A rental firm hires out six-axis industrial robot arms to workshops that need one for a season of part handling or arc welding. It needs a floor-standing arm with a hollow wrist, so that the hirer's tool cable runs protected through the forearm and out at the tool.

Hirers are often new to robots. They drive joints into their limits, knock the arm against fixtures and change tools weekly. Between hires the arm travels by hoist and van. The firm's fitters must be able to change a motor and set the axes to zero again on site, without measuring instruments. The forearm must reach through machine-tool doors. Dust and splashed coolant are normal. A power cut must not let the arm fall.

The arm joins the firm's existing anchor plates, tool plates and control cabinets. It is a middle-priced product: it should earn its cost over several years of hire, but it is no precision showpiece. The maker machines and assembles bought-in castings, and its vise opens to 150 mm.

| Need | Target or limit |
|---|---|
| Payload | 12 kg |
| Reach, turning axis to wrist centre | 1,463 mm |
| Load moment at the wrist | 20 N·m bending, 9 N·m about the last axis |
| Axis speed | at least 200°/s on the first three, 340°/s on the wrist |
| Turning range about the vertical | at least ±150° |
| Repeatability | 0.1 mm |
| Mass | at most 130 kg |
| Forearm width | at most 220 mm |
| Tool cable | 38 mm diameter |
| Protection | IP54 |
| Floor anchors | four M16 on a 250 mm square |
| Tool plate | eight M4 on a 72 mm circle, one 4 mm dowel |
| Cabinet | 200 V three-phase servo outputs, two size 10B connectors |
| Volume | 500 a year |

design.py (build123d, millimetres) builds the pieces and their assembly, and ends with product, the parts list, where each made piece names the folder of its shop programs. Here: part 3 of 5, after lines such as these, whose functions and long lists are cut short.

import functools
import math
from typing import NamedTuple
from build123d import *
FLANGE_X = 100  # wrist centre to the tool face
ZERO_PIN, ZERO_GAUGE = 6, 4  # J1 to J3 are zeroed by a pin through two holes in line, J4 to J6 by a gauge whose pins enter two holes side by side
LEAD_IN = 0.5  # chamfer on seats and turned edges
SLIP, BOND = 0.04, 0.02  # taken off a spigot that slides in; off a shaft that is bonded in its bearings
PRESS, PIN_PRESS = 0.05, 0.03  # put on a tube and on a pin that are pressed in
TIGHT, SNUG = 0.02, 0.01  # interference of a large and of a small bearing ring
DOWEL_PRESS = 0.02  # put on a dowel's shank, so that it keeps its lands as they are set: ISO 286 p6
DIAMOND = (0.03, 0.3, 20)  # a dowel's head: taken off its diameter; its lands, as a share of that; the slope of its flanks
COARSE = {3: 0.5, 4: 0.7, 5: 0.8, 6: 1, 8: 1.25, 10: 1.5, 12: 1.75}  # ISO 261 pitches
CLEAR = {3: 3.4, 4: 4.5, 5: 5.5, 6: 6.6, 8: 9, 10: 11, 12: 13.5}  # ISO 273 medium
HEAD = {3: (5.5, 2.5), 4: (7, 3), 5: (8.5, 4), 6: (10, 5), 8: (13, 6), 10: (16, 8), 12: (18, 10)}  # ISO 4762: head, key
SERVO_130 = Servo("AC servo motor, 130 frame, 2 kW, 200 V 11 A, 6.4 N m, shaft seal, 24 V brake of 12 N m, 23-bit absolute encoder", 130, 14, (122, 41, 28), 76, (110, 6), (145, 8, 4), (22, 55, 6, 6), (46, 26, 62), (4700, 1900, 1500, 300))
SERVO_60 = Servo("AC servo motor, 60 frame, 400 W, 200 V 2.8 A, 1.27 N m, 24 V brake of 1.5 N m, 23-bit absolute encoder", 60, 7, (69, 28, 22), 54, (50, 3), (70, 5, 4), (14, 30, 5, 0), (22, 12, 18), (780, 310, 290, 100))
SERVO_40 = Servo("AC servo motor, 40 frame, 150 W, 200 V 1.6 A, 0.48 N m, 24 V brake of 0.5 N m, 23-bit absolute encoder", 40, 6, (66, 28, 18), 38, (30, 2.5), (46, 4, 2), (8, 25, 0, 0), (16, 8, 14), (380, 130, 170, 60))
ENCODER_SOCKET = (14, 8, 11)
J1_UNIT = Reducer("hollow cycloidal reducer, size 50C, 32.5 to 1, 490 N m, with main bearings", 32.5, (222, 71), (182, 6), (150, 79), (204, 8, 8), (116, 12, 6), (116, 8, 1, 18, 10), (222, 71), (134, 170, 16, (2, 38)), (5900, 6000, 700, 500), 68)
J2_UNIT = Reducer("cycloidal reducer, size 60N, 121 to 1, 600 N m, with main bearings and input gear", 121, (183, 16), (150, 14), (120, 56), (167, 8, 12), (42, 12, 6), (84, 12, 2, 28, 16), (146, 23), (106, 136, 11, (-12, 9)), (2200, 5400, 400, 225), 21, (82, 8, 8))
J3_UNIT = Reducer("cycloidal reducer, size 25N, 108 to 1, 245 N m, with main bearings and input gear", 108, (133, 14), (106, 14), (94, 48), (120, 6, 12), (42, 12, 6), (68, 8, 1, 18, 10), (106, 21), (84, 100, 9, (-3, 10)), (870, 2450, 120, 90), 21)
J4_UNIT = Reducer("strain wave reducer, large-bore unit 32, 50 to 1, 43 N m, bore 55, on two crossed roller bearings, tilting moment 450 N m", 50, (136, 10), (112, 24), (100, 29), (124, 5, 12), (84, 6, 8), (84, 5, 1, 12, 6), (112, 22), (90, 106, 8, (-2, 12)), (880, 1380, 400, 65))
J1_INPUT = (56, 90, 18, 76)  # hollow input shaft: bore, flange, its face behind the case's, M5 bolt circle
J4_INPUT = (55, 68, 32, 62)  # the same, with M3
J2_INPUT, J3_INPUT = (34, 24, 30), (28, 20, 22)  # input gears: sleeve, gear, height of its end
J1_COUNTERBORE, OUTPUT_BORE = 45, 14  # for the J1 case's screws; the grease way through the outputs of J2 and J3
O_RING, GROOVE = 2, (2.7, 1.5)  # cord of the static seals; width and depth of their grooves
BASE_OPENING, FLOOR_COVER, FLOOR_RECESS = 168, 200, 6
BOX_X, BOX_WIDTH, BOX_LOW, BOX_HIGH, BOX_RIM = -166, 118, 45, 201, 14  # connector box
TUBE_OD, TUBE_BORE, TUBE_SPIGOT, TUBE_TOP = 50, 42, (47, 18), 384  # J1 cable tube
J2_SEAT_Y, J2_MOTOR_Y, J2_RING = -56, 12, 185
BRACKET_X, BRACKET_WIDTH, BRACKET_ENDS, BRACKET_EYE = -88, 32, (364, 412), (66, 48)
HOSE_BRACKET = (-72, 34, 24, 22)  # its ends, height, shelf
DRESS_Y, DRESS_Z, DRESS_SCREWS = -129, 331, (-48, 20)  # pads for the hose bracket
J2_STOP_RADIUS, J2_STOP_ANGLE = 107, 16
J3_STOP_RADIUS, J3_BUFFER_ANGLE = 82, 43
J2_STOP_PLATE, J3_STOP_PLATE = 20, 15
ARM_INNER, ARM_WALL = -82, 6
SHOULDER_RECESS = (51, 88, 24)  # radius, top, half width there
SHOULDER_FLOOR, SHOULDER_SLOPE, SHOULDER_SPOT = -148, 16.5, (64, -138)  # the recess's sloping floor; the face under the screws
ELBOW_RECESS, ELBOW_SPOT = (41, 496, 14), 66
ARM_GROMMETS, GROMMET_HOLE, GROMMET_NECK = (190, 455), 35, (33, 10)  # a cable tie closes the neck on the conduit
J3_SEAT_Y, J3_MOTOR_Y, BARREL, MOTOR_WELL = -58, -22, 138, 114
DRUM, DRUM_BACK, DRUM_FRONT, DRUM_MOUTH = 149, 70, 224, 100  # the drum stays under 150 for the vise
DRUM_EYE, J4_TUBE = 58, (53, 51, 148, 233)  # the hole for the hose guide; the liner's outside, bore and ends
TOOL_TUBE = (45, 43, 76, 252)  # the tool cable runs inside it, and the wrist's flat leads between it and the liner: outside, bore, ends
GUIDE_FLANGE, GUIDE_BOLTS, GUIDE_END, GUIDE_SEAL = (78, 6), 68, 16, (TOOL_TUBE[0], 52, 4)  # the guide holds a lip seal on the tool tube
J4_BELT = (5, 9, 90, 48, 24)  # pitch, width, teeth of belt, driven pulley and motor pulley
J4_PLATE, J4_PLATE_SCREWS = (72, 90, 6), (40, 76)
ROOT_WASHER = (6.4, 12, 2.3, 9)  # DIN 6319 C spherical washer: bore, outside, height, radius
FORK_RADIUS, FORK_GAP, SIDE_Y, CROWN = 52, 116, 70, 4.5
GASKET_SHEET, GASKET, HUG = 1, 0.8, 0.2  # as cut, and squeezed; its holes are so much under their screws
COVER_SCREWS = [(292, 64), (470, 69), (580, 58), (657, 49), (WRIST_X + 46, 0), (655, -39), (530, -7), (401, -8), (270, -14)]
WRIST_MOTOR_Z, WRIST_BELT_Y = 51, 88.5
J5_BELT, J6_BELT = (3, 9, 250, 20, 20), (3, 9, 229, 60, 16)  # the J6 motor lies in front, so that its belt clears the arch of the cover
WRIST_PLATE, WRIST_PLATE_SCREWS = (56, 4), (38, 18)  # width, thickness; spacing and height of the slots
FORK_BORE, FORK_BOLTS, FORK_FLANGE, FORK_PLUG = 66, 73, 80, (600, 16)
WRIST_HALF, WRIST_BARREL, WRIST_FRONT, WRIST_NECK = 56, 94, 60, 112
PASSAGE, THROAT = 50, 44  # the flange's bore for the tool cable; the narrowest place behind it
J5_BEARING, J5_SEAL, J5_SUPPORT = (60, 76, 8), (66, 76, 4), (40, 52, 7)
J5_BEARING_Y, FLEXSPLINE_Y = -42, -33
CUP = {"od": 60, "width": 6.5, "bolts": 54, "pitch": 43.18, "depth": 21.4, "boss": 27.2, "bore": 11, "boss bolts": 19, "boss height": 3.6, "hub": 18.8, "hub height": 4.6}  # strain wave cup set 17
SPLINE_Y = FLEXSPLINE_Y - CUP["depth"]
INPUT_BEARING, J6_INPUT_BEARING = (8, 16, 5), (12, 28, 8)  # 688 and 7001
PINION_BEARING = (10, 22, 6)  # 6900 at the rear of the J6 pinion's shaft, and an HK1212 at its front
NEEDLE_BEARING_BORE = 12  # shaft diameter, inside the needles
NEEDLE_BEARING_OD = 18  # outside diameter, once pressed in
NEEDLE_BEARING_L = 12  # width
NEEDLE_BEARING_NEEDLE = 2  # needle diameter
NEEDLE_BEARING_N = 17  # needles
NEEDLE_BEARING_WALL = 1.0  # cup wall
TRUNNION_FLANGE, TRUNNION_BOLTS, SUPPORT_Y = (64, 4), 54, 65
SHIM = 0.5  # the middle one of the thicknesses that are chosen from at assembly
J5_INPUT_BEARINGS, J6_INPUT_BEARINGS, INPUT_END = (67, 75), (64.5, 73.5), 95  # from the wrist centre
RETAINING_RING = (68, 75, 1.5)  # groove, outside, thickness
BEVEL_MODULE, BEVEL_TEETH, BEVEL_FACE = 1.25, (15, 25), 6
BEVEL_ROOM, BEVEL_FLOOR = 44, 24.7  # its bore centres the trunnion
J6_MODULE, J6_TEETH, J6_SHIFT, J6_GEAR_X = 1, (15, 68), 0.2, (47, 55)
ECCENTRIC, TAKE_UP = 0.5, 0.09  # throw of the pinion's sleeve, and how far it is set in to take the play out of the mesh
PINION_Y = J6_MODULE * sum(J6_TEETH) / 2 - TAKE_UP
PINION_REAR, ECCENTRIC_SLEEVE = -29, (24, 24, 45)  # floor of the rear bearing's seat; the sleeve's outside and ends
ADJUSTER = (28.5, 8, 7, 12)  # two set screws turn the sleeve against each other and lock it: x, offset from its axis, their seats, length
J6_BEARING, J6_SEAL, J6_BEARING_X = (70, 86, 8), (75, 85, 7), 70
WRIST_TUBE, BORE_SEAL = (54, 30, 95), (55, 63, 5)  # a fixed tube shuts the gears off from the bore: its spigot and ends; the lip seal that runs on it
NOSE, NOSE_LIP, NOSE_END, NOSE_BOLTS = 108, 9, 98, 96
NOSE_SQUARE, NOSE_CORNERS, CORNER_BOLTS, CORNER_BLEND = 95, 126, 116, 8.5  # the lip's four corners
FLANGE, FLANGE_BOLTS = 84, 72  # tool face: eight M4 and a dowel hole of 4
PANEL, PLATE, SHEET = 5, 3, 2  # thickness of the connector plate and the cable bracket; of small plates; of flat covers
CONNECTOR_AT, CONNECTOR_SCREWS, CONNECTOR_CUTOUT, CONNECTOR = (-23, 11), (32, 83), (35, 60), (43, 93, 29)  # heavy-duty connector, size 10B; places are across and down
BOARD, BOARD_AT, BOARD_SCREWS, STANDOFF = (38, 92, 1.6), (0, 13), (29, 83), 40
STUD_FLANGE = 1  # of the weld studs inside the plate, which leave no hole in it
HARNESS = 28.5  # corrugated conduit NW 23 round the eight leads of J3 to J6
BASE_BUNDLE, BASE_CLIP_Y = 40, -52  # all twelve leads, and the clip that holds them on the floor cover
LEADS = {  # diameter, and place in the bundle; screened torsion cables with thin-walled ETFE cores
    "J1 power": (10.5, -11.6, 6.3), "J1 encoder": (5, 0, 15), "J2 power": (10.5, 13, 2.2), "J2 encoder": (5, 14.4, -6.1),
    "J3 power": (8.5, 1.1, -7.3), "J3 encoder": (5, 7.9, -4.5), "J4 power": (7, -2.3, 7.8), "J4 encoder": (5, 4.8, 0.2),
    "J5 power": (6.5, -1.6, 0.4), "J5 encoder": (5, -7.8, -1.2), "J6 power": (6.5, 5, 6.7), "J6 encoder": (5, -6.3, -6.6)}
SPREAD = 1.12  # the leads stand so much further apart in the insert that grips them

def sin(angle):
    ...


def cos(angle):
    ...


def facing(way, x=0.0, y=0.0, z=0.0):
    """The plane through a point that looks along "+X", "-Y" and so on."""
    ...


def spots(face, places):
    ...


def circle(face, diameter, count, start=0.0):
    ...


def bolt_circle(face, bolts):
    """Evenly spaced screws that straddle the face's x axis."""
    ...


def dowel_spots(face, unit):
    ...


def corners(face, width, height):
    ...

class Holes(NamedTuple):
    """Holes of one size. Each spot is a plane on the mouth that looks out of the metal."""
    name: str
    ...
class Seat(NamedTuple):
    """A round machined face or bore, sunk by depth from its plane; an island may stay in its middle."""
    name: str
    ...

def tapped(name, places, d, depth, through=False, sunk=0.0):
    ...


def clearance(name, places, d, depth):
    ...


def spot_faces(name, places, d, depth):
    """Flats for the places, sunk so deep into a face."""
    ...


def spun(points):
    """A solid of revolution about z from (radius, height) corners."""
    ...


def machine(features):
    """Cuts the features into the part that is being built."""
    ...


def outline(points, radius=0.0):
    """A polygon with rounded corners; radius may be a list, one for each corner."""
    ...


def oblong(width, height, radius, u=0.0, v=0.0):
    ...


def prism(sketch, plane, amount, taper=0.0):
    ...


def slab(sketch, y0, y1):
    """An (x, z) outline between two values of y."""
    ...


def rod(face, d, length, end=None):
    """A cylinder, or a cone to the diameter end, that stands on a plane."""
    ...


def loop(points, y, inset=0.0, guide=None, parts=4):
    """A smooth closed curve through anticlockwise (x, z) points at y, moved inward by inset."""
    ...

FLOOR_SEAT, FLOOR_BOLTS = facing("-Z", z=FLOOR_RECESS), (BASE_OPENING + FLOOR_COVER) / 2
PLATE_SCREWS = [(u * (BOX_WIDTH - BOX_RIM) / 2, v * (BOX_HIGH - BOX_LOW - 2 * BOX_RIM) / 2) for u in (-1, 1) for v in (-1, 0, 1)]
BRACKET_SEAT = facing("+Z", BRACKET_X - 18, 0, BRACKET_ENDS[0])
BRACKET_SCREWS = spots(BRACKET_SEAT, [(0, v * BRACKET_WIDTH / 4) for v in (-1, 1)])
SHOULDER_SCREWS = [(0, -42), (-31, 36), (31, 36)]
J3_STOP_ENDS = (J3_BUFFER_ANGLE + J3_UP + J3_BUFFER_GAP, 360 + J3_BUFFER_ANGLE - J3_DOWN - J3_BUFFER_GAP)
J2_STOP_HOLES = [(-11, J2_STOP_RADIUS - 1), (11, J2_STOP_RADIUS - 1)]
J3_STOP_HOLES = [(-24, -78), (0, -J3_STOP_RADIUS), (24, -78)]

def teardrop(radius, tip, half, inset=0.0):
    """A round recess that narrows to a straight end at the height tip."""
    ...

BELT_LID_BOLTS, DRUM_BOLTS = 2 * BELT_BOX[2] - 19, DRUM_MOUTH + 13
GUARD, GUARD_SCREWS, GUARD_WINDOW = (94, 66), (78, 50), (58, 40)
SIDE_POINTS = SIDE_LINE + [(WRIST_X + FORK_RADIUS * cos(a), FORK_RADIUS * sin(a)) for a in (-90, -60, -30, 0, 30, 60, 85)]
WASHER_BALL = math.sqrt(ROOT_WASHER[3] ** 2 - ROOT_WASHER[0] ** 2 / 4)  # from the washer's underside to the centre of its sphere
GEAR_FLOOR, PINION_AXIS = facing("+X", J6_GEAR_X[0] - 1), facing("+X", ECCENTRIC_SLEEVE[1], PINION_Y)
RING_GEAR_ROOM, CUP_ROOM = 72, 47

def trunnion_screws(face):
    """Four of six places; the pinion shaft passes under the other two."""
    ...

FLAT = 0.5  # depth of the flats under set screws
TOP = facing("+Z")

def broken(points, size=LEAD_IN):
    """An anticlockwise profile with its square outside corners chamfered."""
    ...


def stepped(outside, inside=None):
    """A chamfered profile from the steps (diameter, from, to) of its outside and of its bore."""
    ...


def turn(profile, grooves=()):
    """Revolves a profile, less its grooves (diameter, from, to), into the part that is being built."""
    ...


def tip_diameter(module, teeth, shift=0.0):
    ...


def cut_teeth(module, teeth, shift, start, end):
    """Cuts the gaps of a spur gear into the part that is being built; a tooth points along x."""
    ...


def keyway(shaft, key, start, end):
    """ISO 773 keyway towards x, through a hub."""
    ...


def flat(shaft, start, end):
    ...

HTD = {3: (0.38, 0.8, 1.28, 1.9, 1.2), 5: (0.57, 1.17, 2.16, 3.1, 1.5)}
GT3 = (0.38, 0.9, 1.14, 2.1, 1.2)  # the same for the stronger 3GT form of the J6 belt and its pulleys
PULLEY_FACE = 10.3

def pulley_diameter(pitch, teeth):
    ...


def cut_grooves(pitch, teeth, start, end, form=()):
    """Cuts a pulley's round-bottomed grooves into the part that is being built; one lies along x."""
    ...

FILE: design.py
GUIDE_STEP, GUIDE_SEAL_AT = TOOL_TUBE[2] - 2 - DRUM_BACK, GUIDE_END - GUIDE_SEAL[2]
HOSE_GUIDE = stepped(
    [(DRUM_EYE - 0.4, -SHEET, 0), (GUIDE_FLANGE[0], 0, GUIDE_FLANGE[1]), (GUIDE_SEAL[1] + 7, GUIDE_FLANGE[1], GUIDE_END)],
    [(TOOL_TUBE[1], -SHEET, GUIDE_STEP), (TOOL_TUBE[0] + 2, GUIDE_STEP, GUIDE_SEAL_AT), (GUIDE_SEAL[1], GUIDE_SEAL_AT, GUIDE_END)])
GUIDE_HOLES = tapped("screws", circle(facing("-Z"), GUIDE_BOLTS, 3), 4, GUIDE_FLANGE[1], True)


def make_hose_guide():
    """Leads the tool cable from the drum cover into the tool tube; its seal shuts the drum."""
    with BuildPart() as guide:
        turn(HOSE_GUIDE)
        machine([GUIDE_HOLES])
    return guide.part


# The pieces on J5 are measured outward from the wrist centre.
SLEEVE_END, CAP_END = SIDE_Y + 4, SIDE_Y + 7
SLEEVE_STEPS = [(J5_BEARING[0] - BOND, -J5_BEARING_Y, J5_BEARING[2] - J5_BEARING_Y), (FORK_BORE - SLIP, J5_BEARING[2] - J5_BEARING_Y, SIDE_Y), (FORK_FLANGE, SIDE_Y, SLEEVE_END)]
SLEEVE = stepped(SLEEVE_STEPS, [(CUP_ROOM, -J5_BEARING_Y, -SPLINE_Y), (CUP["od"], -SPLINE_Y, SLEEVE_END)])
SPLINE_SCREWS = circle(TOP.offset(-SPLINE_Y), CUP["bolts"], 12)
SLEEVE_HOLES = [clearance("flange screws", circle(TOP.offset(SLEEVE_END), FORK_BOLTS, 6, 30), 3, SLEEVE_END - SIDE_Y), tapped("spline screws", SPLINE_SCREWS, 3, 7)]


def make_j5_sleeve():
    """It slides through the fork into the J5 bearing, up to its shoulder, and is bonded there with retaining compound."""
    with BuildPart() as sleeve:
        turn(SLEEVE)
        machine(SLEEVE_HOLES)
    return sleeve.part


def input_bore(size, bearings, start):
    """Seats for the two bearings of an input shaft, with a shoulder between them."""
    _, outside, width = size
    return [(outside - SNUG, start, bearings[0] + width), (outside - 2, bearings[0] + width, bearings[1]), (outside - SNUG, bearings[1], bearings[1] + width)]


BOSS_END = J5_INPUT_BEARINGS[1] + INPUT_BEARING[2]
CAP = stepped([(CUP["od"] - SLIP, J5_INPUT_BEARINGS[0], SLEEVE_END), (FORK_FLANGE, SLEEVE_END, CAP_END), (26, CAP_END, BOSS_END)], input_bore(INPUT_BEARING, J5_INPUT_BEARINGS, J5_INPUT_BEARINGS[0]))
CAP_SCREWS = circle(TOP.offset(CAP_END), FORK_BOLTS, 6, 30)
CAP_HOLES = [clearance("screws", CAP_SCREWS, 3, CAP_END - SLEEVE_END)]


def make_j5_cap():
    with BuildPart() as cap:
        turn(CAP)
        machine(CAP_HOLES)
    return cap.part


COLLAR, PULLEY_FLAT = (10.4, 1.5), (WRIST_BELT_Y - 4, INPUT_END)
GENERATOR_SCREW = CUP["width"] + CUP["hub height"] / 2
GENERATOR_FLAT = (GENERATOR_SCREW - SPLINE_Y - 3, J5_INPUT_BEARINGS[0] - COLLAR[1])
INPUT_SHAFT, SHAFT_END = INPUT_BEARING[0] - BOND, facing("-Z", z=0.5 - SPLINE_Y)  # the end screw draws the wave generator against the collar
J5_SHAFT = stepped([(INPUT_SHAFT, SHAFT_END.origin.Z, GENERATOR_FLAT[1]), (COLLAR[0], GENERATOR_FLAT[1], J5_INPUT_BEARINGS[0]), (INPUT_SHAFT, J5_INPUT_BEARINGS[0], INPUT_END)])
J5_SHAFT_HOLE = tapped("end screw", [SHAFT_END], 4, 6)


def make_j5_shaft():
    with BuildPart() as shaft:
        turn(J5_SHAFT)
        add([flat(INPUT_BEARING[0], *ends) for ends in (GENERATOR_FLAT, PULLEY_FLAT)], mode=Mode.SUBTRACT)
        machine([J5_SHAFT_HOLE])
    return shaft.part


TRUNNION_SEAT, TRUNNION_END = WRIST_HALF + SHIM, J6_INPUT_BEARINGS[1] + J6_INPUT_BEARING[2]  # the shim under it sets the bevel pinion

TRUNNION_TOP, TRUNNION_RECESS = TRUNNION_SEAT + TRUNNION_FLANGE[1], (BEVEL_ROOM - 8, TRUNNION_SEAT - 3, TRUNNION_SEAT + 3)
TRUNNION_STEPS = [
    (BEVEL_ROOM - SLIP, TRUNNION_RECESS[1], TRUNNION_SEAT), (TRUNNION_FLANGE[0], TRUNNION_SEAT, TRUNNION_TOP), (J5_SUPPORT[0] + 5, TRUNNION_TOP, SUPPORT_Y - 0.5), (J5_SUPPORT[0] - BOND, SUPPORT_Y - 0.5, TRUNNION_END)]
TRUNNION = stepped(TRUNNION_STEPS, [TRUNNION_RECESS, *input_bore(J6_INPUT_BEARING, J6_INPUT_BEARINGS, TRUNNION_RECESS[2])])
TRUNNION_SCREWS = trunnion_screws(TOP.offset(TRUNNION_TOP))
TRUNNION_HOLES = [clearance("screws", TRUNNION_SCREWS, 4, TRUNNION_FLANGE[1])]


def make_trunnion():
    with BuildPart() as trunnion:
        turn(TRUNNION)
        machine(TRUNNION_HOLES)
    return trunnion.part


SUPPORT_END, RETAINER_END = SUPPORT_Y + J5_SUPPORT[2], SIDE_Y + 4
RETAINER = stepped([(FORK_BORE - SLIP, SUPPORT_Y, SIDE_Y), (FORK_FLANGE, SIDE_Y, RETAINER_END)], [(J5_SUPPORT[1] - TIGHT, SUPPORT_Y, SUPPORT_END), (J5_SUPPORT[1] - 4, SUPPORT_END, RETAINER_END)])
RETAINER_SCREWS = circle(TOP.offset(RETAINER_END), FORK_BOLTS, 6, 30)
RETAINER_HOLES = [clearance("screws", RETAINER_SCREWS, 3, RETAINER_END - SIDE_Y)]


def make_retainer():
    with BuildPart() as retainer:
        turn(RETAINER)
        machine(RETAINER_HOLES)
    return retainer.part


class Bevel(NamedTuple):
    """A bought bevel gear, measured from the apex of its pitch cone."""
    teeth: int
    mate: int
    bore: float
    hub: tuple  # diameter, its end
    pin: tuple  # diameter, length, place


J6_COLLAR = (15, J6_INPUT_BEARINGS[0] - COLLAR[1], J6_INPUT_BEARINGS[0])
SPACER_ENDS = (PINION_REAR + PINION_BEARING[2], PINION_REAR + PINION_BEARING[2] + PLATE)
BEVEL_PINION = Bevel(*BEVEL_TEETH, 8, (14, J6_COLLAR[1] - PINION_Y), (2.5, 14, 19.3))
BEVEL_WHEEL = Bevel(*BEVEL_TEETH[::-1], PINION_BEARING[0], (16, -SPACER_ENDS[1]), (3, 16, 15.5))  # it stands behind the apex, so that its shaft has a bearing on each side


def pin_hole(bevel, at):
    return Holes("pin hole", [facing("+X", bevel.bore / 2, 0, at)], bevel.pin[0], bevel.bore, through=True)


J6_SHAFT = stepped([(BEVEL_PINION.bore - BOND, PINION_Y + 11, J6_COLLAR[1]), J6_COLLAR, (J6_INPUT_BEARING[0] - BOND, J6_COLLAR[2], INPUT_END)])
J6_SHAFT_HOLE = pin_hole(BEVEL_PINION, PINION_Y + BEVEL_PINION.pin[2])


def make_j6_shaft():
    with BuildPart() as shaft:
        turn(J6_SHAFT)
        add(flat(J6_INPUT_BEARING[0], *PULLEY_FLAT), mode=Mode.SUBTRACT)
        machine([J6_SHAFT_HOLE])
    return shaft.part


# The pieces on J6 are measured forward from the wrist centre.
J6_PINION_ENDS, PINION_STEP = (J6_GEAR_X[0] - 1, J6_GEAR_X[1] + 1), -7
PINION_STEPS = [
    (PINION_BEARING[0] - BOND, PINION_REAR, PINION_STEP), (NEEDLE_BEARING_BORE - SNUG, PINION_STEP, J6_PINION_ENDS[0]), (tip_diameter(J6_MODULE, J6_TEETH[0], J6_SHIFT), *J6_PINION_ENDS)]
PINION_SHAFT, PINION_SHAFT_HOLE = stepped(PINION_STEPS), pin_hole(BEVEL_WHEEL, -BEVEL_WHEEL.pin[2])


def make_pinion_shaft():
    """It is lapped with the flange's teeth after hardening."""
    with BuildPart() as shaft:
        turn(PINION_SHAFT)
        machine([PINION_SHAFT_HOLE])
        cut_teeth(J6_MODULE, J6_TEETH[0], J6_SHIFT, *J6_PINION_ENDS)
    return shaft.part


SPACER = stepped([(PINION_BEARING[0] + 3.5, *SPACER_ENDS)], [(PINION_BEARING[0] + 0.5, *SPACER_ENDS)])


def make_pinion_spacer():
    """Its length is chosen at assembly to set the bevel wheel, whose thrust it takes to the rear bearing."""
    with BuildPart() as spacer:
        turn(SPACER)
    return spacer.part


ECCENTRIC_BLANK = stepped([(ECCENTRIC_SLEEVE[0] - BOND, *ECCENTRIC_SLEEVE[1:])])
ECCENTRIC_END, NEEDLES_X = facing("+Z", 0, -ECCENTRIC, ECCENTRIC_SLEEVE[2]), ECCENTRIC_SLEEVE[2] - LEAD_IN - NEEDLE_BEARING_L
ECCENTRIC_BORES = [
    Seat("needle bearing seat", ECCENTRIC_END, NEEDLE_BEARING_OD - TIGHT, ECCENTRIC_SLEEVE[2] - NEEDLES_X, 0, True),
    Holes("shaft way", [ECCENTRIC_END.offset(NEEDLES_X - ECCENTRIC_SLEEVE[2])], NEEDLE_BEARING_BORE + 2, NEEDLES_X - ECCENTRIC_SLEEVE[1], through=True)]
ECCENTRIC_SEATS = {way: spot_faces("adjuster seat", [facing(way, ADJUSTER[1], side * ADJUSTER[2], ADJUSTER[0])], 6, 4) for way, side in (("+Y", 1), ("-Y", -1))}


def make_eccentric_sleeve():
    with BuildPart() as sleeve:
        turn(ECCENTRIC_BLANK)
        machine([*ECCENTRIC_BORES, *ECCENTRIC_SEATS.values()])
    return sleeve.part


WRIST_TUBE_STEPS = [(WRIST_TUBE[0] + PRESS, WRIST_TUBE[1], GEAR_FLOOR.origin.X), (BORE_SEAL[0], GEAR_FLOOR.origin.X, WRIST_TUBE[2])]
WRIST_TUBE_PROFILE = stepped(WRIST_TUBE_STEPS, [(PASSAGE, *WRIST_TUBE[1:])])


def make_wrist_tube():
    with BuildPart() as tube:
        turn(WRIST_TUBE_PROFILE)
    return tube.part


J6_SHOULDER = J6_BEARING_X + J6_BEARING[2]
J6_SEAL_X, NOSE_SHOULDER, LIP_END = J6_SHOULDER + 2, J6_SHOULDER + SHIM, WRIST_FRONT + NOSE_LIP
NOSE_BORES = [(J6_BEARING[1], WRIST_FRONT, NOSE_SHOULDER), (J6_BEARING[1] - 5, NOSE_SHOULDER, J6_SEAL_X), (J6_SEAL[1], J6_SEAL_X, NOSE_END)]
NOSE_RING = stepped([(NOSE_CORNERS, WRIST_FRONT, LIP_END), (NOSE, LIP_END, NOSE_END)], NOSE_BORES)
NOSE_SCREWS, CORNER_SCREWS = circle(TOP.offset(NOSE_END - 6), NOSE_BOLTS, 8, 22.5), circle(TOP.offset(LIP_END), CORNER_BOLTS, 4, 45)
NOSE_HOLES = [
    spot_faces("screw seats", NOSE_SCREWS, 7.5, 6),
    clearance("screws", NOSE_SCREWS, 4, NOSE_END - 6 - WRIST_FRONT),
    Holes("J6 zeroing hole", [facing("+Z", 0, NOSE_BOLTS / 2, NOSE_END)], ZERO_GAUGE, 6, "reamed")]  # its mate is the flange's dowel hole
CORNER_HOLES = [clearance("corner screws", circle(facing("-Z", z=WRIST_FRONT), CORNER_BOLTS, 4, 45), 4, NOSE_LIP)]


def nose_lip():
    with BuildSketch(mode=Mode.PRIVATE) as lip:
        Rectangle(NOSE_SQUARE, NOSE_SQUARE)
        Circle(WRIST_NECK / 2)
        fillet(lip.vertices().sort_by_distance((0, 0, 0))[:8], CORNER_BLEND)
    return lip.sketch


def make_nose_ring():
    with BuildPart() as nose:
        turn(NOSE_RING)
        extrude(Plane.XY.offset(WRIST_FRONT) * nose_lip(), NOSE_END - WRIST_FRONT, dir=(0, 0, 1), mode=Mode.INTERSECT)
        machine(NOSE_HOLES + CORNER_HOLES)
    return nose.part


FLANGE_HEAD, FLANGE_LAND = J6_SEAL_X + J6_SEAL[2] + 1, J6_BEARING_X - 5
FLANGE_STEPS = [
    (tip_diameter(J6_MODULE, J6_TEETH[1], -J6_SHIFT), J6_GEAR_X[0], FLANGE_LAND), (J6_BEARING[0] + TIGHT, FLANGE_LAND + 1, J6_SHOULDER), (J6_SEAL[0], J6_SHOULDER, FLANGE_HEAD), (FLANGE, FLANGE_HEAD, FLANGE_X)]
BORE_SEAL_X, RING_X = WRIST_TUBE[2] - 1 - BORE_SEAL[2], J6_BEARING_X - SHIM - RETAINING_RING[2]
TOOL_FLANGE = stepped(FLANGE_STEPS, [(BORE_SEAL[0] + 1, J6_GEAR_X[0], BORE_SEAL_X), (BORE_SEAL[1], BORE_SEAL_X, FLANGE_X)])
FLANGE_GROOVES = [(64, J6_GEAR_X[1], FLANGE_LAND), (RETAINING_RING[0], RING_X, RING_X + RETAINING_RING[2] + 0.1)]  # the hob's run-out, the retaining ring
FLANGE_HOLES = [
    tapped("tool screws", circle(TOP.offset(FLANGE_X), FLANGE_BOLTS, 8, 22.5), 4, 7),
    Holes("tool dowel", spots(TOP.offset(FLANGE_X), [(0, FLANGE_BOLTS / 2)]), 4, 6, "reamed")]


def make_tool_flange():
    with BuildPart() as flange:
        turn(TOOL_FLANGE, FLANGE_GROOVES)
        machine(FLANGE_HOLES)
        cut_teeth(J6_MODULE, J6_TEETH[1], -J6_SHIFT, *J6_GEAR_X)
    return flange.part


# ================================================================ Plates, brackets and gaskets
def places(planes):
    return [(plane.origin.X, plane.origin.Y) for plane in planes]


def pierce(points, d):
    """Round holes in the sketch that is being built."""
    add([Pos(*point) * Face(Wire.make_circle(d / 2)) for point in points], mode=Mode.SUBTRACT)


def flat_ring(d, eye, thickness, *rows):
    """A round flat piece; each row of holes is (circle, count, hole, first angle)."""
    with BuildPart() as ring:
        with BuildSketch():
            Circle(d / 2)
            for bolts, count, hole, start in rows:
                pierce(places(circle(TOP, bolts, count, start)), hole)
            if eye:
                Circle(eye / 2, mode=Mode.SUBTRACT)
        extrude(amount=thickness)
    return ring.part


def make_floor_cover():
    return flat_ring(FLOOR_COVER, 0, SHEET, (FLOOR_BOLTS, 6, CLEAR[4], 0))


def make_floor_gasket():
    return flat_ring(FLOOR_COVER, BASE_OPENING + 2, GASKET_SHEET, (FLOOR_BOLTS, 6, 4 - HUG, 0))


def make_drum_cover():
    return flat_ring(DRUM_BOLTS + 11, DRUM_EYE, SHEET, (DRUM_BOLTS, 6, CLEAR[4], 0), (GUIDE_BOLTS, 3, CLEAR[4], 0))


def clamp_plate(d, unit):
    """It spreads the pull of the output's screws on the aluminium."""
    bolts, thread, count = unit.output_bolts
    return flat_ring(d, OUTPUT_BORE, PLATE, (bolts, count, CLEAR[thread], 180 / count))


def make_j2_clamp_plate():
    return clamp_plate(SHOULDER_SPOT[0] - 1, J2_UNIT)


def make_j3_clamp_plate():
    return clamp_plate(ELBOW_SPOT - 4, J3_UNIT)


def make_flexspline_washer():
    return flat_ring(CUP["boss"] + 1.8, 0, SHEET, (CUP["boss bolts"], 6, CLEAR[5], 0))


def make_bearing_shim():
    """Chosen so that the nose ring nips the outer ring of the J6 bearing by 0.02 to 0.05."""
    return flat_ring(J6_BEARING[1] - 0.4, J6_BEARING[1] - 5, SHIM)


def make_flange_shim():
    """Chosen so that the retaining ring goes in tight behind the inner ring of the J6 bearing."""
    return flat_ring(RETAINING_RING[1], J6_BEARING[0] + 0.3, SHIM)


def make_bevel_shim():
    return flat_ring(TRUNNION_FLANGE[0], BEVEL_ROOM + 0.3, SHIM, *[(TRUNNION_BOLTS, 2, CLEAR[4], start) for start in (60, 120)])


def make_pinion_washer():
    return flat_ring(SERVO_130.shaft[0] + 8, CLEAR[6], PLATE)


CLIP_REACH = {14: 14, HARNESS: 23, BASE_BUNDLE: 30}  # P-clips: from the bundle's axis to the screw
STANDOFFS = corners(TOP.shift_origin((*BOARD_AT, 0)), *BOARD_SCREWS)
CONNECTORS = [CONNECTOR_AT, (-CONNECTOR_AT[0], CONNECTOR_AT[1])]
HOUSING_SCREWS = [spot for at in CONNECTORS for spot in corners(TOP.shift_origin((*at, 0)), *CONNECTOR_SCREWS)]
CONNECTOR_PLATE_HOLES = [tapped("connector screws", [s.offset(PANEL) for s in HOUSING_SCREWS], 4, PANEL, True)]


def connector_blank():
    with BuildSketch(mode=Mode.PRIVATE) as blank:
        RectangleRounded(BOX_WIDTH, BOX_HIGH - BOX_LOW, 12)
        with Locations(*CONNECTORS):
            RectangleRounded(*CONNECTOR_CUTOUT, 2, mode=Mode.SUBTRACT)
        pierce(PLATE_SCREWS, CLEAR[5])
    return blank.sketch


def make_connector_plate():
    with BuildPart() as plate:
        extrude(connector_blank(), PANEL)
        machine(CONNECTOR_PLATE_HOLES)
    return plate.part


def make_connector_gasket():
    with BuildPart() as gasket:
        with BuildSketch():
            RectangleRounded(BOX_WIDTH, BOX_HIGH - BOX_LOW, 12)
            RectangleRounded(BOX_WIDTH - 2 * BOX_RIM, BOX_HIGH - BOX_LOW - 2 * BOX_RIM, 8, mode=Mode.SUBTRACT)
            pierce(PLATE_SCREWS, 5 - HUG)
        extrude(amount=GASKET_SHEET)
    return gasket.part


def make_side_gasket():
    outside, inside = (Plane.XZ.to_local_coords(Face(loop(SIDE_POINTS, 0, inset))) for inset in (0.5, 4.8))
    with BuildPart() as gasket:
        with BuildSketch():
            add(outside)
            add(inside, mode=Mode.SUBTRACT)
            with Locations(*COVER_SCREWS):
                Circle(5.5)
            pierce(COVER_SCREWS, 4 - HUG)
        extrude(amount=GASKET_SHEET)
    return gasket.part


def make_encoder_board():
    with BuildPart() as board:
        with BuildSketch():
            Rectangle(*BOARD[:2])
            pierce(places(corners(TOP, *BOARD_SCREWS)), 3.2)
        extrude(amount=BOARD[2])
    return board.part


BRACKET_FOOT = BRACKET_SEAT.origin.X - 10
BRACKET_HOLES = clearance("screws", [s.offset(PANEL) for s in BRACKET_SCREWS], 6, PANEL)


def make_cable_bracket():
    """Holds the harness cap down; it stands in the turret's frame."""
    (low, high), back, (head, eye) = BRACKET_ENDS, BRACKET_X - PANEL, BRACKET_EYE
    side = [(BRACKET_FOOT, low), (BRACKET_X, low), (BRACKET_X, high - PANEL), (head, high - PANEL), (head, high), (back, high), (back, low + PANEL), (BRACKET_FOOT, low + PANEL)]
    with BuildPart() as bracket:
        add(slab(outline(side, [0, 2 * PANEL, PANEL, 0, 0, 2 * PANEL, PANEL, 0]), -head, head))
        with BuildSketch(Plane.XY.offset(low)):
            add(oblong(-BRACKET_FOOT, BRACKET_WIDTH, 4, BRACKET_FOOT / 2))
            Circle(head / 2)
            Circle(eye / 2, mode=Mode.SUBTRACT)
        extrude(amount=high - low, mode=Mode.INTERSECT)
        machine([BRACKET_HOLES])
    return bracket.part


HOSE_BRACKET_HOLES = [clearance("screws", spots(TOP.offset(PLATE), [(x, -2) for x in DRESS_SCREWS]), 6, PLATE)]


def make_hose_bracket():
    """An angle for the user's hoses; it lies on z = 0, with y upward."""
    start, end, height, shelf = HOSE_BRACKET
    side = [(-height / 2, 0), (height / 2, 0), (height / 2, shelf), (height / 2 - PLATE, shelf), (height / 2 - PLATE, PLATE), (-height / 2, PLATE)]
    with BuildPart() as bracket:
        add(prism(outline(side, [0, 2 * PLATE, 0, 0, PLATE, 0]), Plane.YZ.offset(start), end - start))
        machine(HOSE_BRACKET_HOLES)
    return bracket.part


J2_SECTOR, J3_SECTOR = (J2_STOP_RADIUS, 90 - J2_STOP_ANGLE, 90 + J2_STOP_ANGLE), (J3_STOP_RADIUS, *J3_STOP_ENDS)
J2_SECTOR_HOLES = clearance("screws", spots(TOP.offset(J2_STOP_PLATE), J2_STOP_HOLES), 12, J2_STOP_PLATE)
J3_SECTOR_HOLES = clearance("screws", spots(TOP.offset(J3_STOP_PLATE), J3_STOP_HOLES), 8, J3_STOP_PLATE)


def stop_blank(radius, start, end):
    """A steel sector on the arm, whose ends meet the buffers."""
    inner, outer, middle = radius - 12, radius + 12, (start + end) / 2
    with BuildSketch(mode=Mode.PRIVATE) as blank:
        with BuildLine():
            for r in (inner, outer):
                ThreePointArc(*[(r * cos(a), r * sin(a)) for a in (start, middle, end)])
            for a in (start, end):
                Line(*[(r * cos(a), r * sin(a)) for r in (inner, outer)])
        make_face()
        fillet(vertices(), 3)
    return blank.sketch


def make_j2_stop():
    with BuildPart() as stop:
        extrude(stop_blank(*J2_SECTOR), J2_STOP_PLATE, dir=(0, 0, 1))
        machine([J2_SECTOR_HOLES])
    return stop.part


def make_j3_stop():
    with BuildPart() as stop:
        extrude(stop_blank(*J3_SECTOR), J3_STOP_PLATE, dir=(0, 0, 1))
        machine([J3_SECTOR_HOLES])
    return stop.part


def make_shoulder_cover():
    with BuildPart() as cover:
        with BuildSketch():
            add(teardrop(*SHOULDER_RECESS, 1))
            Circle(SHOULDER_SPOT[0] / 2 + 2, mode=Mode.SUBTRACT)
            pierce(SHOULDER_SCREWS, CLEAR[4])
        extrude(amount=SHEET)
    return cover.part


def make_guard():
    with BuildPart() as guard:
        with BuildSketch():
            RectangleRounded(*GUARD, 6)
            pierce(places(corners(TOP, *GUARD_SCREWS)), CLEAR[4])
        extrude(amount=SHEET)
    return guard.part


BELT_TAKE_UP = 4  # length of the slots beyond their screws


def motor_screws(servo, face, start=45):
    return circle(face, servo.bolts[0], servo.bolts[2], start)


def motor_plate_blank(servo, edge, slots):
    """A motor plate about the motor's axis; it slides along x to tighten the belt."""
    with BuildSketch(mode=Mode.PRIVATE) as blank:
        add(edge)
        Circle(servo.pilot[0] / 2 + 0.1, mode=Mode.SUBTRACT)
        with Locations(*slots):
            SlotCenterToCenter(BELT_TAKE_UP, CLEAR[servo.bolts[1]], mode=Mode.SUBTRACT)
    return blank.sketch


J4_PLATE_HOLES = [tapped("motor screws", motor_screws(SERVO_60, TOP.offset(J4_PLATE[2])), 5, J4_PLATE[2], True)]
WRIST_PLATE_HOLES = [tapped("motor screws", motor_screws(SERVO_40, TOP.offset(WRIST_PLATE[1]), 135), 4, WRIST_PLATE[1], True)]


def j4_plate_blank():
    return motor_plate_blank(SERVO_60, oblong(*J4_PLATE[:2], 8), places(corners(TOP, *J4_PLATE_SCREWS)))


def wrist_plate_blank():
    drop = WRIST_MOTOR_Z - WRIST_PLATE_SCREWS[1]
    return motor_plate_blank(SERVO_40, oblong(WRIST_PLATE[0], drop + 28, 4, 0, 7 - drop / 2), [(u * WRIST_PLATE_SCREWS[0] / 2, -drop) for u in (-1, 1)])


def make_j4_motor_plate():
    with BuildPart() as plate:
        extrude(j4_plate_blank(), J4_PLATE[2])
        machine(J4_PLATE_HOLES)
    return plate.part


def make_wrist_motor_plate():
    with BuildPart() as plate:
        extrude(wrist_plate_blank(), WRIST_PLATE[1])
        machine(WRIST_PLATE_HOLES)
    return plate.part


# ================================================================ Bought parts
CAP_HEAD, BUTTON_HEAD, SET_SCREW, TAPER_PLUG = "ISO4762", "ISO7380", "ISO4026", "DIN906"
WASHER_HEAD, CAPTIVE_WASHER = "ISO10644", (15, 1.6)  # a cap screw with a captive washer of the small series; that of M8: outside, thickness
BUTTON = {3: (5.7, 1.65, 2), 4: (7.6, 2.2, 2.5), 5: (9.5, 2.75, 3), 6: (10.5, 3.3, 4)}  # ISO 7380: head, height, key


@functools.cache
def make_screw(standard, d, length):
    r, tip = d / 2, 0.12 * d
    if standard in (CAP_HEAD, WASHER_HEAD):
        (head, key), high = HEAD[d], d
        top = [(r, 0), (head / 2, 0), (head / 2, 0.9 * d), (head / 2 - 0.1 * d, d)]
        if standard == WASHER_HEAD:  # the washer is drawn in one with the head
            outside, thick = CAPTIVE_WASHER
            top = [(r, -thick), (outside / 2, -thick), (outside / 2, 0), *top[1:]]
    elif standard == BUTTON_HEAD:
        head, high, key = BUTTON[d]
        top = [(r, 0), (head / 2, 0), (head / 2, 0.15 * high), (0.43 * head, 0.5 * high), (0.22 * head, high)]
    else:
        key, high, top = d / 2, 0, [(r, 0)]  # a plug's thread tapers 1 in 16 and jams in its hole; it is drawn parallel
    with BuildPart() as screw:
        turn([(0, -length), (r - tip, -length), (r, tip - length), *top, (0, high)])
        with BuildSketch(Plane.XY.offset(high)):
            RegularPolygon(key / 2, 6, major_radius=False)
        extrude(amount=-0.55 * (high or d), mode=Mode.SUBTRACT)
    return screw.part


BOARD_STUD, PLATE_STUD = (3, 6), (5, 10)  # ISO 13918 PT weld studs: thread, length
END_WASHER = (4.3, 12, 1)  # ISO 7093 M4


@functools.cache
def make_weld_stud(d, length):
    r, neck, flange, tip = d / 2, d / 2 - 0.33 * COARSE[d], d / 2 + 0.75, 0.6 * COARSE[d]
    with BuildPart() as stud:
        turn([(0, 0), (flange, 0), (flange, STUD_FLANGE), (neck, STUD_FLANGE), (neck, 2), (r, 2), (r, length - tip), (r - tip, length), (0, length)])
    return stud.part


@functools.cache
def make_lock_nut():
    """ISO 7040 M5, with its nylon ring."""
    with BuildPart() as nut:
        with BuildSketch():
            RegularPolygon(4, 6, major_radius=False, rotation=30)
        extrude(amount=6.2)
        add(spun([(2.5, 0), (4, 0), (4.7, 0.5), (4.7, 4.2), (4, 4.7), (3.75, 4.7), (3.2, 6.2), (2.5, 6.2)]), mode=Mode.INTERSECT)
    return nut.part


@functools.cache
def make_dowel(d, length, shank):
    """A diamond pin. The pilot centres the joint, so the head is relieved along x, towards the axis; its two lands clock the link."""
    under, share, slope = DIAMOND
    head, land = length - shank, share * d / 2
    side = land + d / 2 * sin(slope) / cos(slope)
    with BuildPart() as dowel:
        turn(stepped([(d - under, 0, head), (d + DOWEL_PRESS, head, length)]))
        with BuildSketch():
            Circle(d)
            Polygon((side, 0), (land, d / 2), (-land, d / 2), (-side, 0), (-land, -d / 2), (land, -d / 2), align=None, mode=Mode.SUBTRACT)
        extrude(amount=head, mode=Mode.SUBTRACT)
    return dowel.part


def make_spring_pin(d, length):
    with BuildPart() as pin:
        turn(broken([(0.3 * d, -length / 2), (d / 2, -length / 2), (d / 2, length / 2), (0.3 * d, length / 2)]))
        Box(0.12 * d, d, length, align=(Align.CENTER, Align.MAX, Align.CENTER), mode=Mode.SUBTRACT)
    return pin.part


@functools.cache
def make_o_ring(bore, cord=O_RING):
    with BuildPart() as ring:
        Torus((bore + cord) / 2, cord / 2)
    return ring.part


def ring_bore(spigot):
    """The O-ring in a spigot's groove stands a quarter of its cord proud."""
    return round(spigot - 2 * GROOVE[1])


def o_ring_groove(spigot, z):
    return ring_bore(spigot), z - GROOVE[0] / 2, z + GROOVE[0] / 2


@functools.cache
def make_ring(bore, outside, width):
    """A plain ring: a washer, a sleeve, or one ring of a sealed ball bearing."""
    with BuildPart() as ring:
        turn(broken([(bore / 2, 0), (outside / 2, 0), (outside / 2, width), (bore / 2, width)], 0.3))
    return ring.part


@functools.cache
def make_spherical_washer():
    bore, outside, height, radius = ROOT_WASHER
    with BuildPart() as washer:
        with Locations((0, 0, WASHER_BALL)):
            Sphere(radius)
        add(spun([(bore / 2, -1), (outside / 2, -1), (outside / 2, height), (bore / 2, height)]), mode=Mode.INTERSECT)
    return washer.part


def ball_bearing(size, inner):
    bore, outside, width = size
    gap = round(bore + 0.32 * (outside - bore), 1)
    return make_ring(bore, gap, width) if inner else make_ring(gap + 0.4, outside, width)


@functools.cache
def make_race(bore, outside, width, inner):
    """One ring of a slim bearing; the row of rollers or balls is drawn as a ridge on the inner ring."""
    pitch, half, c = (bore + outside) / 4, min(outside - bore, 2 * width) / 9, width / 2
    with BuildPart() as ring:
        if inner:
            turn(broken([(bore / 2, 0), (pitch - 0.5, 0), (pitch - 0.5, c - half - 0.3), (pitch + half - 0.2, c - 0.1), (pitch + half - 0.2, c + 0.1), (pitch - 0.5, c + half + 0.3), (pitch - 0.5, width), (bore / 2, width)], 0.4))
        else:
            turn(broken([(pitch + 0.5, 0), (outside / 2, 0), (outside / 2, width), (pitch + 0.5, width), (pitch + 0.5, c + half - 0.3), (pitch + half + 0.2, c), (pitch + 0.5, c - half + 0.3)], 0.4))
    return ring.part


def make_needle_bearing_cup():
    with BuildPart() as cup:
        Cylinder(NEEDLE_BEARING_OD / 2, NEEDLE_BEARING_L)
        fillet(cup.edges().filter_by(GeomType.CIRCLE), 0.8 * NEEDLE_BEARING_WALL)  # drawn and rolled over
        Cylinder(NEEDLE_BEARING_OD / 2 - NEEDLE_BEARING_WALL, NEEDLE_BEARING_L - 2 * NEEDLE_BEARING_WALL, mode=Mode.SUBTRACT)
        Cylinder(NEEDLE_BEARING_BORE / 2 + 0.2 * NEEDLE_BEARING_NEEDLE, NEEDLE_BEARING_L, mode=Mode.SUBTRACT)  # the lips keep the cage in
    return Pos(0, 0, NEEDLE_BEARING_L / 2) * cup.part


def make_needle_bearing_needles():
    middle, room = (NEEDLE_BEARING_BORE + NEEDLE_BEARING_NEEDLE) / 2, NEEDLE_BEARING_L - 2 * NEEDLE_BEARING_WALL
    with BuildPart() as needles:
        Cylinder(middle + 0.25 * NEEDLE_BEARING_NEEDLE, room - 0.2)  # the cage
        Cylinder(middle - 0.2 * NEEDLE_BEARING_NEEDLE, room, mode=Mode.SUBTRACT)
        with PolarLocations(middle, NEEDLE_BEARING_N):
            Cylinder(NEEDLE_BEARING_NEEDLE / 2 - 0.01, room - 0.4 * NEEDLE_BEARING_NEEDLE - 0.6)
    return Pos(0, 0, NEEDLE_BEARING_L / 2) * needles.part


def make_lip_seal(shaft, outside, width):
    """Its air side lies on z = 0."""
    r, room = shaft / 2, (outside - shaft) / 2
    shape = [(0.93, 0), (1, 0.1), (1, 0.9), (0.93, 1), (0.76, 1), (0.72, 0.3), (0.4, 0.3), (0.36, 0.95), (0.2, 0.95), (0, 0.72), (0.2, 0.28), (0.22, 0)]
    with BuildPart() as seal:
        turn([(r + u * room, v * width) for u, v in shape])
    return seal.part


def make_retaining_ring():
    groove, outside, thickness = RETAINING_RING
    with BuildPart() as ring:
        with BuildSketch():
            Circle(outside / 2)
            Circle(groove / 2, mode=Mode.SUBTRACT)
            Rectangle(outside, 4, align=(Align.MIN, Align.CENTER), mode=Mode.SUBTRACT)
        extrude(amount=thickness)
    return ring.part


ARM_GROMMET = (GROMMET_HOLE, HARNESS, ARM_WALL)  # hole, bore, panel
TIE = (4.8, 1.3, 8, 5.6)  # cable tie: width, thickness, and its head's length and height


@functools.cache
def make_grommet(hole, bore, panel, neck):
    """The panel's outer face lies on z = 0."""
    lip, r = min(2.2, 0.06 * hole), hole / 2
    end = [(neck[0] / 2, lip), (neck[0] / 2, neck[1]), (bore / 2, neck[1])]
    with BuildPart() as grommet:
        turn(broken([(bore / 2, -panel - lip), (r + lip, -panel - lip), (r + lip, -panel), (r, -panel), (r, 0), (r + lip, 0), (r + lip, lip), *end]))
    return grommet.part


@functools.cache
def make_cable_tie():
    """Closed on a grommet's neck, with its tail cut off."""
    (width, thick, long, high), r = TIE, GROMMET_NECK[0] / 2
    with BuildPart() as tie:
        with BuildSketch():
            Circle(r + thick)
            Circle(r, mode=Mode.SUBTRACT)
        extrude(amount=width / 2, both=True)
        with Locations((0, r + thick / 2 + high / 2)):
            Box(long, high, width + 3)
    return tie.part


@functools.cache
def make_plug(hole, depth, head=0.0, high=0.0, dimple=None):
    """A rubber blanking plug, drawn as it sits."""
    r = hole / 2
    with BuildPart() as plug:
        top = [(r, 0), (head / 2, 0), (head / 2, 0.5 * high), (0.44 * head, high), (0, high)] if head else [(r, 0), (0, 0)]
        turn([(0, -2), (r - 3, -2), (r - 3, -depth), (r - 1, -depth), (r, 1.5 - depth), *top])
        if dimple:
            add(rod(facing("-Z", z=high), *dimple, dimple[0] - 2), mode=Mode.SUBTRACT)
    return plug.part


HARNESS_SEAL, SEAL_NIP = 12, 1.8  # its length, and how much larger it is than the cap's bore


def make_harness_seal():
    """A split rubber insert with a hole for each lead; it shuts the harness cap and grips the leads on the turret."""
    with BuildPart() as seal:
        with BuildSketch():
            Circle((TUBE_BORE + SEAL_NIP) / 2)
            for d, u, v in LEADS.values():
                pierce([(SPREAD * u, SPREAD * v)], d)
        extrude(amount=HARNESS_SEAL)
    return seal.part


def make_buffer(outside, bore, length):
    return make_ring(bore, outside, length)


def motor_body(servo):
    """The section of a motor's housing: bevelled corners, with room for the screws' heads."""
    with BuildSketch(mode=Mode.PRIVATE) as body:
        Rectangle(servo.frame, servo.frame)
        chamfer(vertices(), 0.2 * servo.frame)
        pierce(places(circle(TOP, servo.bolts[0], 4, 45)), HEAD[servo.bolts[1]][0] + 1.5)
    return body.sketch


def motor_grooves(servo, start, length):
    """Two pairs of cooling grooves in each flank."""
    f = servo.frame
    return [Solid.make_box(0.05 * f, 0.03 * f, length, Plane((u * f / 2 - 0.025 * f, (v - 0.015) * f, start))) for u in (-1, 1) for v in (-0.2, -0.12, 0.12, 0.2)]

def motor_ends(servo):
    """Where stator, brake and encoder end."""
    return [-sum(servo.lengths[:k + 1]) for k in range(3)]


def power_socket(servo):
    return Vector(0, (servo.frame + servo.box[1]) / 2, -0.75 * servo.lengths[0])


def encoder_socket(servo):
    return Vector(0, (servo.cap + ENCODER_SOCKET[1]) / 2, motor_ends(servo)[1] - servo.lengths[2] / 2)


def pilot_groove(servo):
    return servo.pilot[1] / 2


@functools.cache
def make_stator(servo):
    f, end, (spigot, high), r = servo.frame, motor_ends(servo)[0], servo.pilot, servo.shaft[0] / 2 + 3.05
    with BuildPart() as stator:
        with BuildSketch():
            Rectangle(f, f)
            chamfer(vertices(), 0.07 * f)
            pierce(places(motor_screws(servo, TOP)), CLEAR[servo.bolts[1]])
        extrude(amount=-servo.flange)
        add(prism(motor_body(servo), Plane.XY.offset(end), -end - servo.flange))
        turn(broken([(0, 0), (spigot / 2 - SLIP / 2, 0), (spigot / 2 - SLIP / 2, high), (0, high)]), [o_ring_groove(spigot, pilot_groove(servo))] * (high > 4))
        with BuildSketch(Plane.XZ.offset(-f / 2)):
            with Locations((0, power_socket(servo).Z)):
                RectangleRounded(servo.box[0], servo.box[2], servo.box[0] / 8)
        extrude(amount=-servo.box[1])
        add(motor_grooves(servo, end, -0.72 * end), mode=Mode.SUBTRACT)
        gap = 0.27 * f + 0.5
        add(spun([(0, end), (r, end), (r, end + 7), (gap, end + 7), (gap, -servo.flange - 5), (r, -servo.flange - 5), (r, high), (0, high)]), mode=Mode.SUBTRACT)
    return stator.part


@functools.cache
def make_rotor(servo):
    (d, length, key, thread), ends, drum = servo.shaft, motor_ends(servo), 0.27 * servo.frame
    r, shoulder, disc = d / 2 + 3, servo.pilot[1] + 1, (ends[0] + ends[1]) / 2
    with BuildPart() as rotor:
        turn([(0, ends[1] - 6), (r, ends[1] - 6), (r, disc - 2), (drum, disc - 2), (drum, disc + 2), (r, disc + 2), (r, ends[0] + 8), (drum, ends[0] + 8), (drum, -servo.flange - 6),
              (r, -servo.flange - 6), (r, shoulder), (d / 2 - 0.01, shoulder), (d / 2 - 0.01, length - LEAD_IN), (d / 2 - LEAD_IN, length), (0, length)])
        if key:
            with BuildSketch(Plane.YZ.offset(d / 2 + key / 2 - 0.5)):
                with Locations((0, (shoulder + length) / 2)):
                    SlotOverall(length - shoulder - 6, key, rotation=90)
            extrude(amount=-key)
        else:
            add(flat(d, shoulder + 1, length), mode=Mode.SUBTRACT)
        machine(shaft_end(servo))
    return rotor.part


def shaft_end(servo):
    return [tapped("end screw", [TOP.offset(servo.shaft[1])], servo.shaft[3], 16)] if servo.shaft[3] else []


@functools.cache
def make_brake(servo):
    ends, r = motor_ends(servo), servo.shaft[0] / 2 + 3.05
    disc, room = (ends[0] + ends[1]) / 2, 0.27 * servo.frame + 0.5
    with BuildPart() as brake:
        add(prism(motor_body(servo), Plane.XY.offset(ends[1]), servo.lengths[1]))
        add(motor_grooves(servo, ends[1], servo.lengths[1]), mode=Mode.SUBTRACT)
        add(spun([(0, ends[1]), (r, ends[1]), (r, disc - 2.2), (room, disc - 2.2), (room, disc + 2.2), (r, disc + 2.2), (r, ends[0]), (0, ends[0])]), mode=Mode.SUBTRACT)
    return brake.part


@functools.cache
def make_encoder(servo):
    (_, front, back), r, hole = motor_ends(servo), servo.cap / 2, servo.shaft[0] / 2 + 3.5
    with BuildPart() as encoder:
        turn([(0, back), (r - 3, back), (r, back + 3), (r, front), (hole, front), (hole, front - 7), (0, front - 7)])
        with Locations(encoder_socket(servo) - Vector(0, 1.5, 0)):
            Box(ENCODER_SOCKET[0], ENCODER_SOCKET[1] + 3, ENCODER_SOCKET[2])
    return encoder.part


def case_groove(unit):
    return -min(unit.spigot[1] / 2, 5)


def face_groove(unit):
    inner, high = (unit.face_ring + O_RING - GROOVE[0]) / 2, unit.output[1]
    return spun([(inner, high - GROOVE[1]), (inner + GROOVE[0], high - GROOVE[1]), (inner + GROOVE[0], high), (inner, high)])


def bearing_rooms(unit):
    bore, outside, width, heights = unit.bearings
    return [spun([(bore / 2, z), (outside / 2, z), (outside / 2, z + width), (bore / 2, z + width)]) for z in heights]


def case_seat(unit):
    """Where the heads of the case's screws bear."""
    return unit.flange[1] - J1_COUNTERBORE * (unit is J1_UNIT)


def make_reducer_case(unit):
    (flange, thick), (spigot, long), (nose, high), bore = unit.flange, unit.spigot, unit.nose, unit.output[0] / 2 + 0.5
    outside = [(spigot - SLIP, -long, 0), (flange, 0, thick)] + [(nose, thick, high)] * (high > thick)
    with BuildPart() as case:
        turn(stepped(outside, [(2 * bore, -long, high)]), [o_ring_groove(spigot, case_groove(unit))])
        add(bearing_rooms(unit), mode=Mode.SUBTRACT)
        machine([clearance("case screws", bolt_circle(TOP.offset(case_seat(unit)), unit.case_bolts), unit.case_bolts[1], case_seat(unit))])
        if unit is J1_UNIT:
            machine([Holes("counterbores", bolt_circle(TOP.offset(thick), unit.case_bolts), 14, J1_COUNTERBORE, "spotfaced")])
    return case.part


def output_screws(unit):
    return [tapped("output screws", bolt_circle(TOP.offset(unit.output[1]), bolts), bolts[1], 10 if unit is J4_UNIT else 21) for bolts in (unit.output_bolts, unit.outer_bolts) if bolts]


def make_reducer_output(unit):
    (d, high), low = unit.output, 1 - unit.spigot[1]
    if unit in (J1_UNIT, J4_UNIT):
        bore, flange, behind, _ = J1_INPUT if unit is J1_UNIT else J4_INPUT
        low = max(low, 13 - behind)
        inside = [(bore + 9, low, high - 7), (bore - 1, high - 7, high)]
    else:
        sleeve, gear, end = J2_INPUT if unit is J2_UNIT else J3_INPUT
        inside = [(sleeve + 2, low, 6), (gear + 1, 6, end + 2), (OUTPUT_BORE, end + 2, high)]
    with BuildPart() as output:
        turn(stepped([(d - SLIP, low, high)], inside))
        add(bearing_rooms(unit) + ([face_groove(unit)] if unit.face_ring else []), mode=Mode.SUBTRACT)
        machine([*output_screws(unit), Holes("dowels", dowel_spots(TOP.offset(high), unit), unit.dowels[1], unit.dowels[3] - unit.dowels[4] + 2, "reamed")])
    return output.part


def input_screws(unit):
    (_, _, behind, bolts), d = (J1_INPUT, 5) if unit is J1_UNIT else (J4_INPUT, 3)
    return tapped("input screws", circle(facing("-Z", z=-behind), bolts, 6), d, 10 if unit is J1_UNIT else 8.5, unit is J1_UNIT)


def make_hollow_input(unit):
    bore, flange, behind, _ = J1_INPUT if unit is J1_UNIT else J4_INPUT
    thick, end = 10 if unit is J1_UNIT else 12, unit.output[1] - 8
    with BuildPart() as shaft:
        turn(stepped([(flange - SLIP, -behind, thick - behind), (bore + 8, thick - behind, end)], [(bore, -behind, end)]))
        machine([input_screws(unit)])
    return shaft.part


J2_SPAN, J3_SPAN = J2_MOTOR_Y - J2_SEAT_Y, J3_MOTOR_Y - J3_SEAT_Y  # from a motor's face to its reducer's
INPUT_WEB = 5  # under the end screw of an input gear


def make_input_gear(sizes, servo, span):
    """Measured from the motor's face."""
    (sleeve, gear, high), (d, length, key, thread), start = sizes, servo.shaft, servo.pilot[1] + 1
    web = length + INPUT_WEB
    with BuildPart() as shaft:
        turn(stepped([(sleeve, start, web - 1), (gear, web - 1, span + high)], [(d, start, length + 0.5), (CLEAR[thread], length + 0.5, web), (HEAD[thread][0] + 1, web, span + high)]))
        add(keyway(d, key, start, length), mode=Mode.SUBTRACT)
    return shaft.part


def make_circular_spline():
    with BuildPart() as ring:
        turn(stepped([(CUP["od"] - 0.02, 0, CUP["width"])], [(CUP["pitch"] + 0.1, 0, CUP["width"])]))
        with PolarLocations(CUP["bolts"] / 2, 12):
            Hole(1.75)
    return ring.part


def make_flexspline():
    r, wall, low, boss, bore = CUP["pitch"] / 2 - 0.15, 0.5, -CUP["depth"], CUP["boss"] / 2, CUP["bore"] / 2
    with BuildPart() as cup:
        turn([(bore, low), (boss, low), (boss, low + 0.3), (r - 2, low + 0.3), (r - 0.3, low + 2), (r - 0.3, -wall), (r, 0), (r, CUP["width"]), (r - 0.8, CUP["width"]),
              (r - 0.8, low + 2.3), (r - 2.3, low + 0.8), (boss, low + 0.8), (boss, low + CUP["boss height"]), (bore, low + CUP["boss height"])])
        with PolarLocations(CUP["boss bolts"] / 2, 6):
            Hole(CLEAR[5] / 2)
    return cup.part


def set_screws(tips, z):
    """Planes at these radii that look out along x and along y: one screw bears on a shaft's flat, one on its round."""
    return [facing(way, r * (way == "+X"), r * (way == "+Y"), z) for way, r in zip(("+X", "+Y"), tips)]


def shaft_tips(d):
    return d / 2 - FLAT, (d - BOND) / 2


SHAFT_TIPS = shaft_tips(INPUT_BEARING[0])
GENERATOR_HOLE = tapped("set screws", set_screws([CUP["hub"] / 2] * 2, GENERATOR_SCREW), 3, CUP["hub"] / 2 - SHAFT_TIPS[0], True)


def make_wave_generator():
    r, hub, top, bore = 0.475 * CUP["pitch"], CUP["hub"] / 2, CUP["width"] - 0.3, INPUT_BEARING[0] / 2
    with BuildPart() as plug:
        turn([(bore, 0), (r, 0), (r, top), (r - 1.6, top), (r - 1.6, 3.3), (r - 4, 3.3), (r - 4, top), (hub, top), (hub, CUP["width"] + CUP["hub height"]), (bore, CUP["width"] + CUP["hub height"])])
        with Locations((0, 0, 3.3)):
            with PolarLocations(r - 2.8, 23):
                Sphere(1.5)
        machine([GENERATOR_HOLE])
    return plug.part


class Pulley(NamedTuple):
    """A flanged toothed pulley. The belt's plane is z = 0; its hub points down."""
    pitch: int
    teeth: int
    bore: float
    hub: tuple  # diameter, length
    screw: tuple  # thread, length
    key: float = 0
    form: tuple = ()  # of its teeth, where it is not HTD


J4_PULLEY = Pulley(J4_BELT[0], J4_BELT[4], SERVO_60.shaft[0], (28, 8), (4, 5), SERVO_60.shaft[2])
J5_MOTOR_PULLEY, J6_MOTOR_PULLEY = (Pulley(belt[0], belt[4], SERVO_40.shaft[0], (16, 7), (3, 4), form=form) for belt, form in ((J5_BELT, ()), (J6_BELT, GT3)))
PULLEY_BACK = WRIST_BELT_Y - PULLEY_FACE / 2 - HTD[3][4]
J5_PULLEY = Pulley(J5_BELT[0], J5_BELT[3], INPUT_BEARING[0], (COLLAR[0], PULLEY_BACK - BOSS_END), (3, 4))
J6_PULLEY = Pulley(J6_BELT[0], J6_BELT[3], J6_INPUT_BEARING[0], (J6_COLLAR[0], PULLEY_BACK - TRUNNION_END), (4, 10), form=GT3)


def pulley_screw(pulley):
    """The set screws' holes, and the planes of their tops."""
    in_hub = pulley.hub[1] > 6
    z = -(PULLEY_FACE / 2 + HTD[pulley.pitch][4] + pulley.hub[1] / 2) * in_hub
    r = pulley.hub[0] / 2 if in_hub else pulley_diameter(pulley.pitch, pulley.teeth) / 2
    tips = [(pulley.bore + pulley.key) / 2 - 0.5] if pulley.key else shaft_tips(pulley.bore)
    return tapped("set screws", set_screws([r] * len(tips), z), pulley.screw[0], r - tips[0], True), set_screws([tip + pulley.screw[1] for tip in tips], z)


def make_pulley(pulley):
    d, face = pulley_diameter(pulley.pitch, pulley.teeth), PULLEY_FACE / 2
    side = face + HTD[pulley.pitch][4]
    low = -side - pulley.hub[1]
    with BuildPart() as wheel:
        turn(stepped([(pulley.hub[0], low, -side), (round(d + 4.5), -side, -face), (d, -face, face), (round(d + 4.5), face, side)], [(pulley.bore, low, side)]))
        cut_grooves(pulley.pitch, pulley.teeth, -face, face, pulley.form)
        if pulley.key:
            add(keyway(pulley.bore, pulley.key, low, side), mode=Mode.SUBTRACT)
        machine([pulley_screw(pulley)[0]])
    return wheel.part
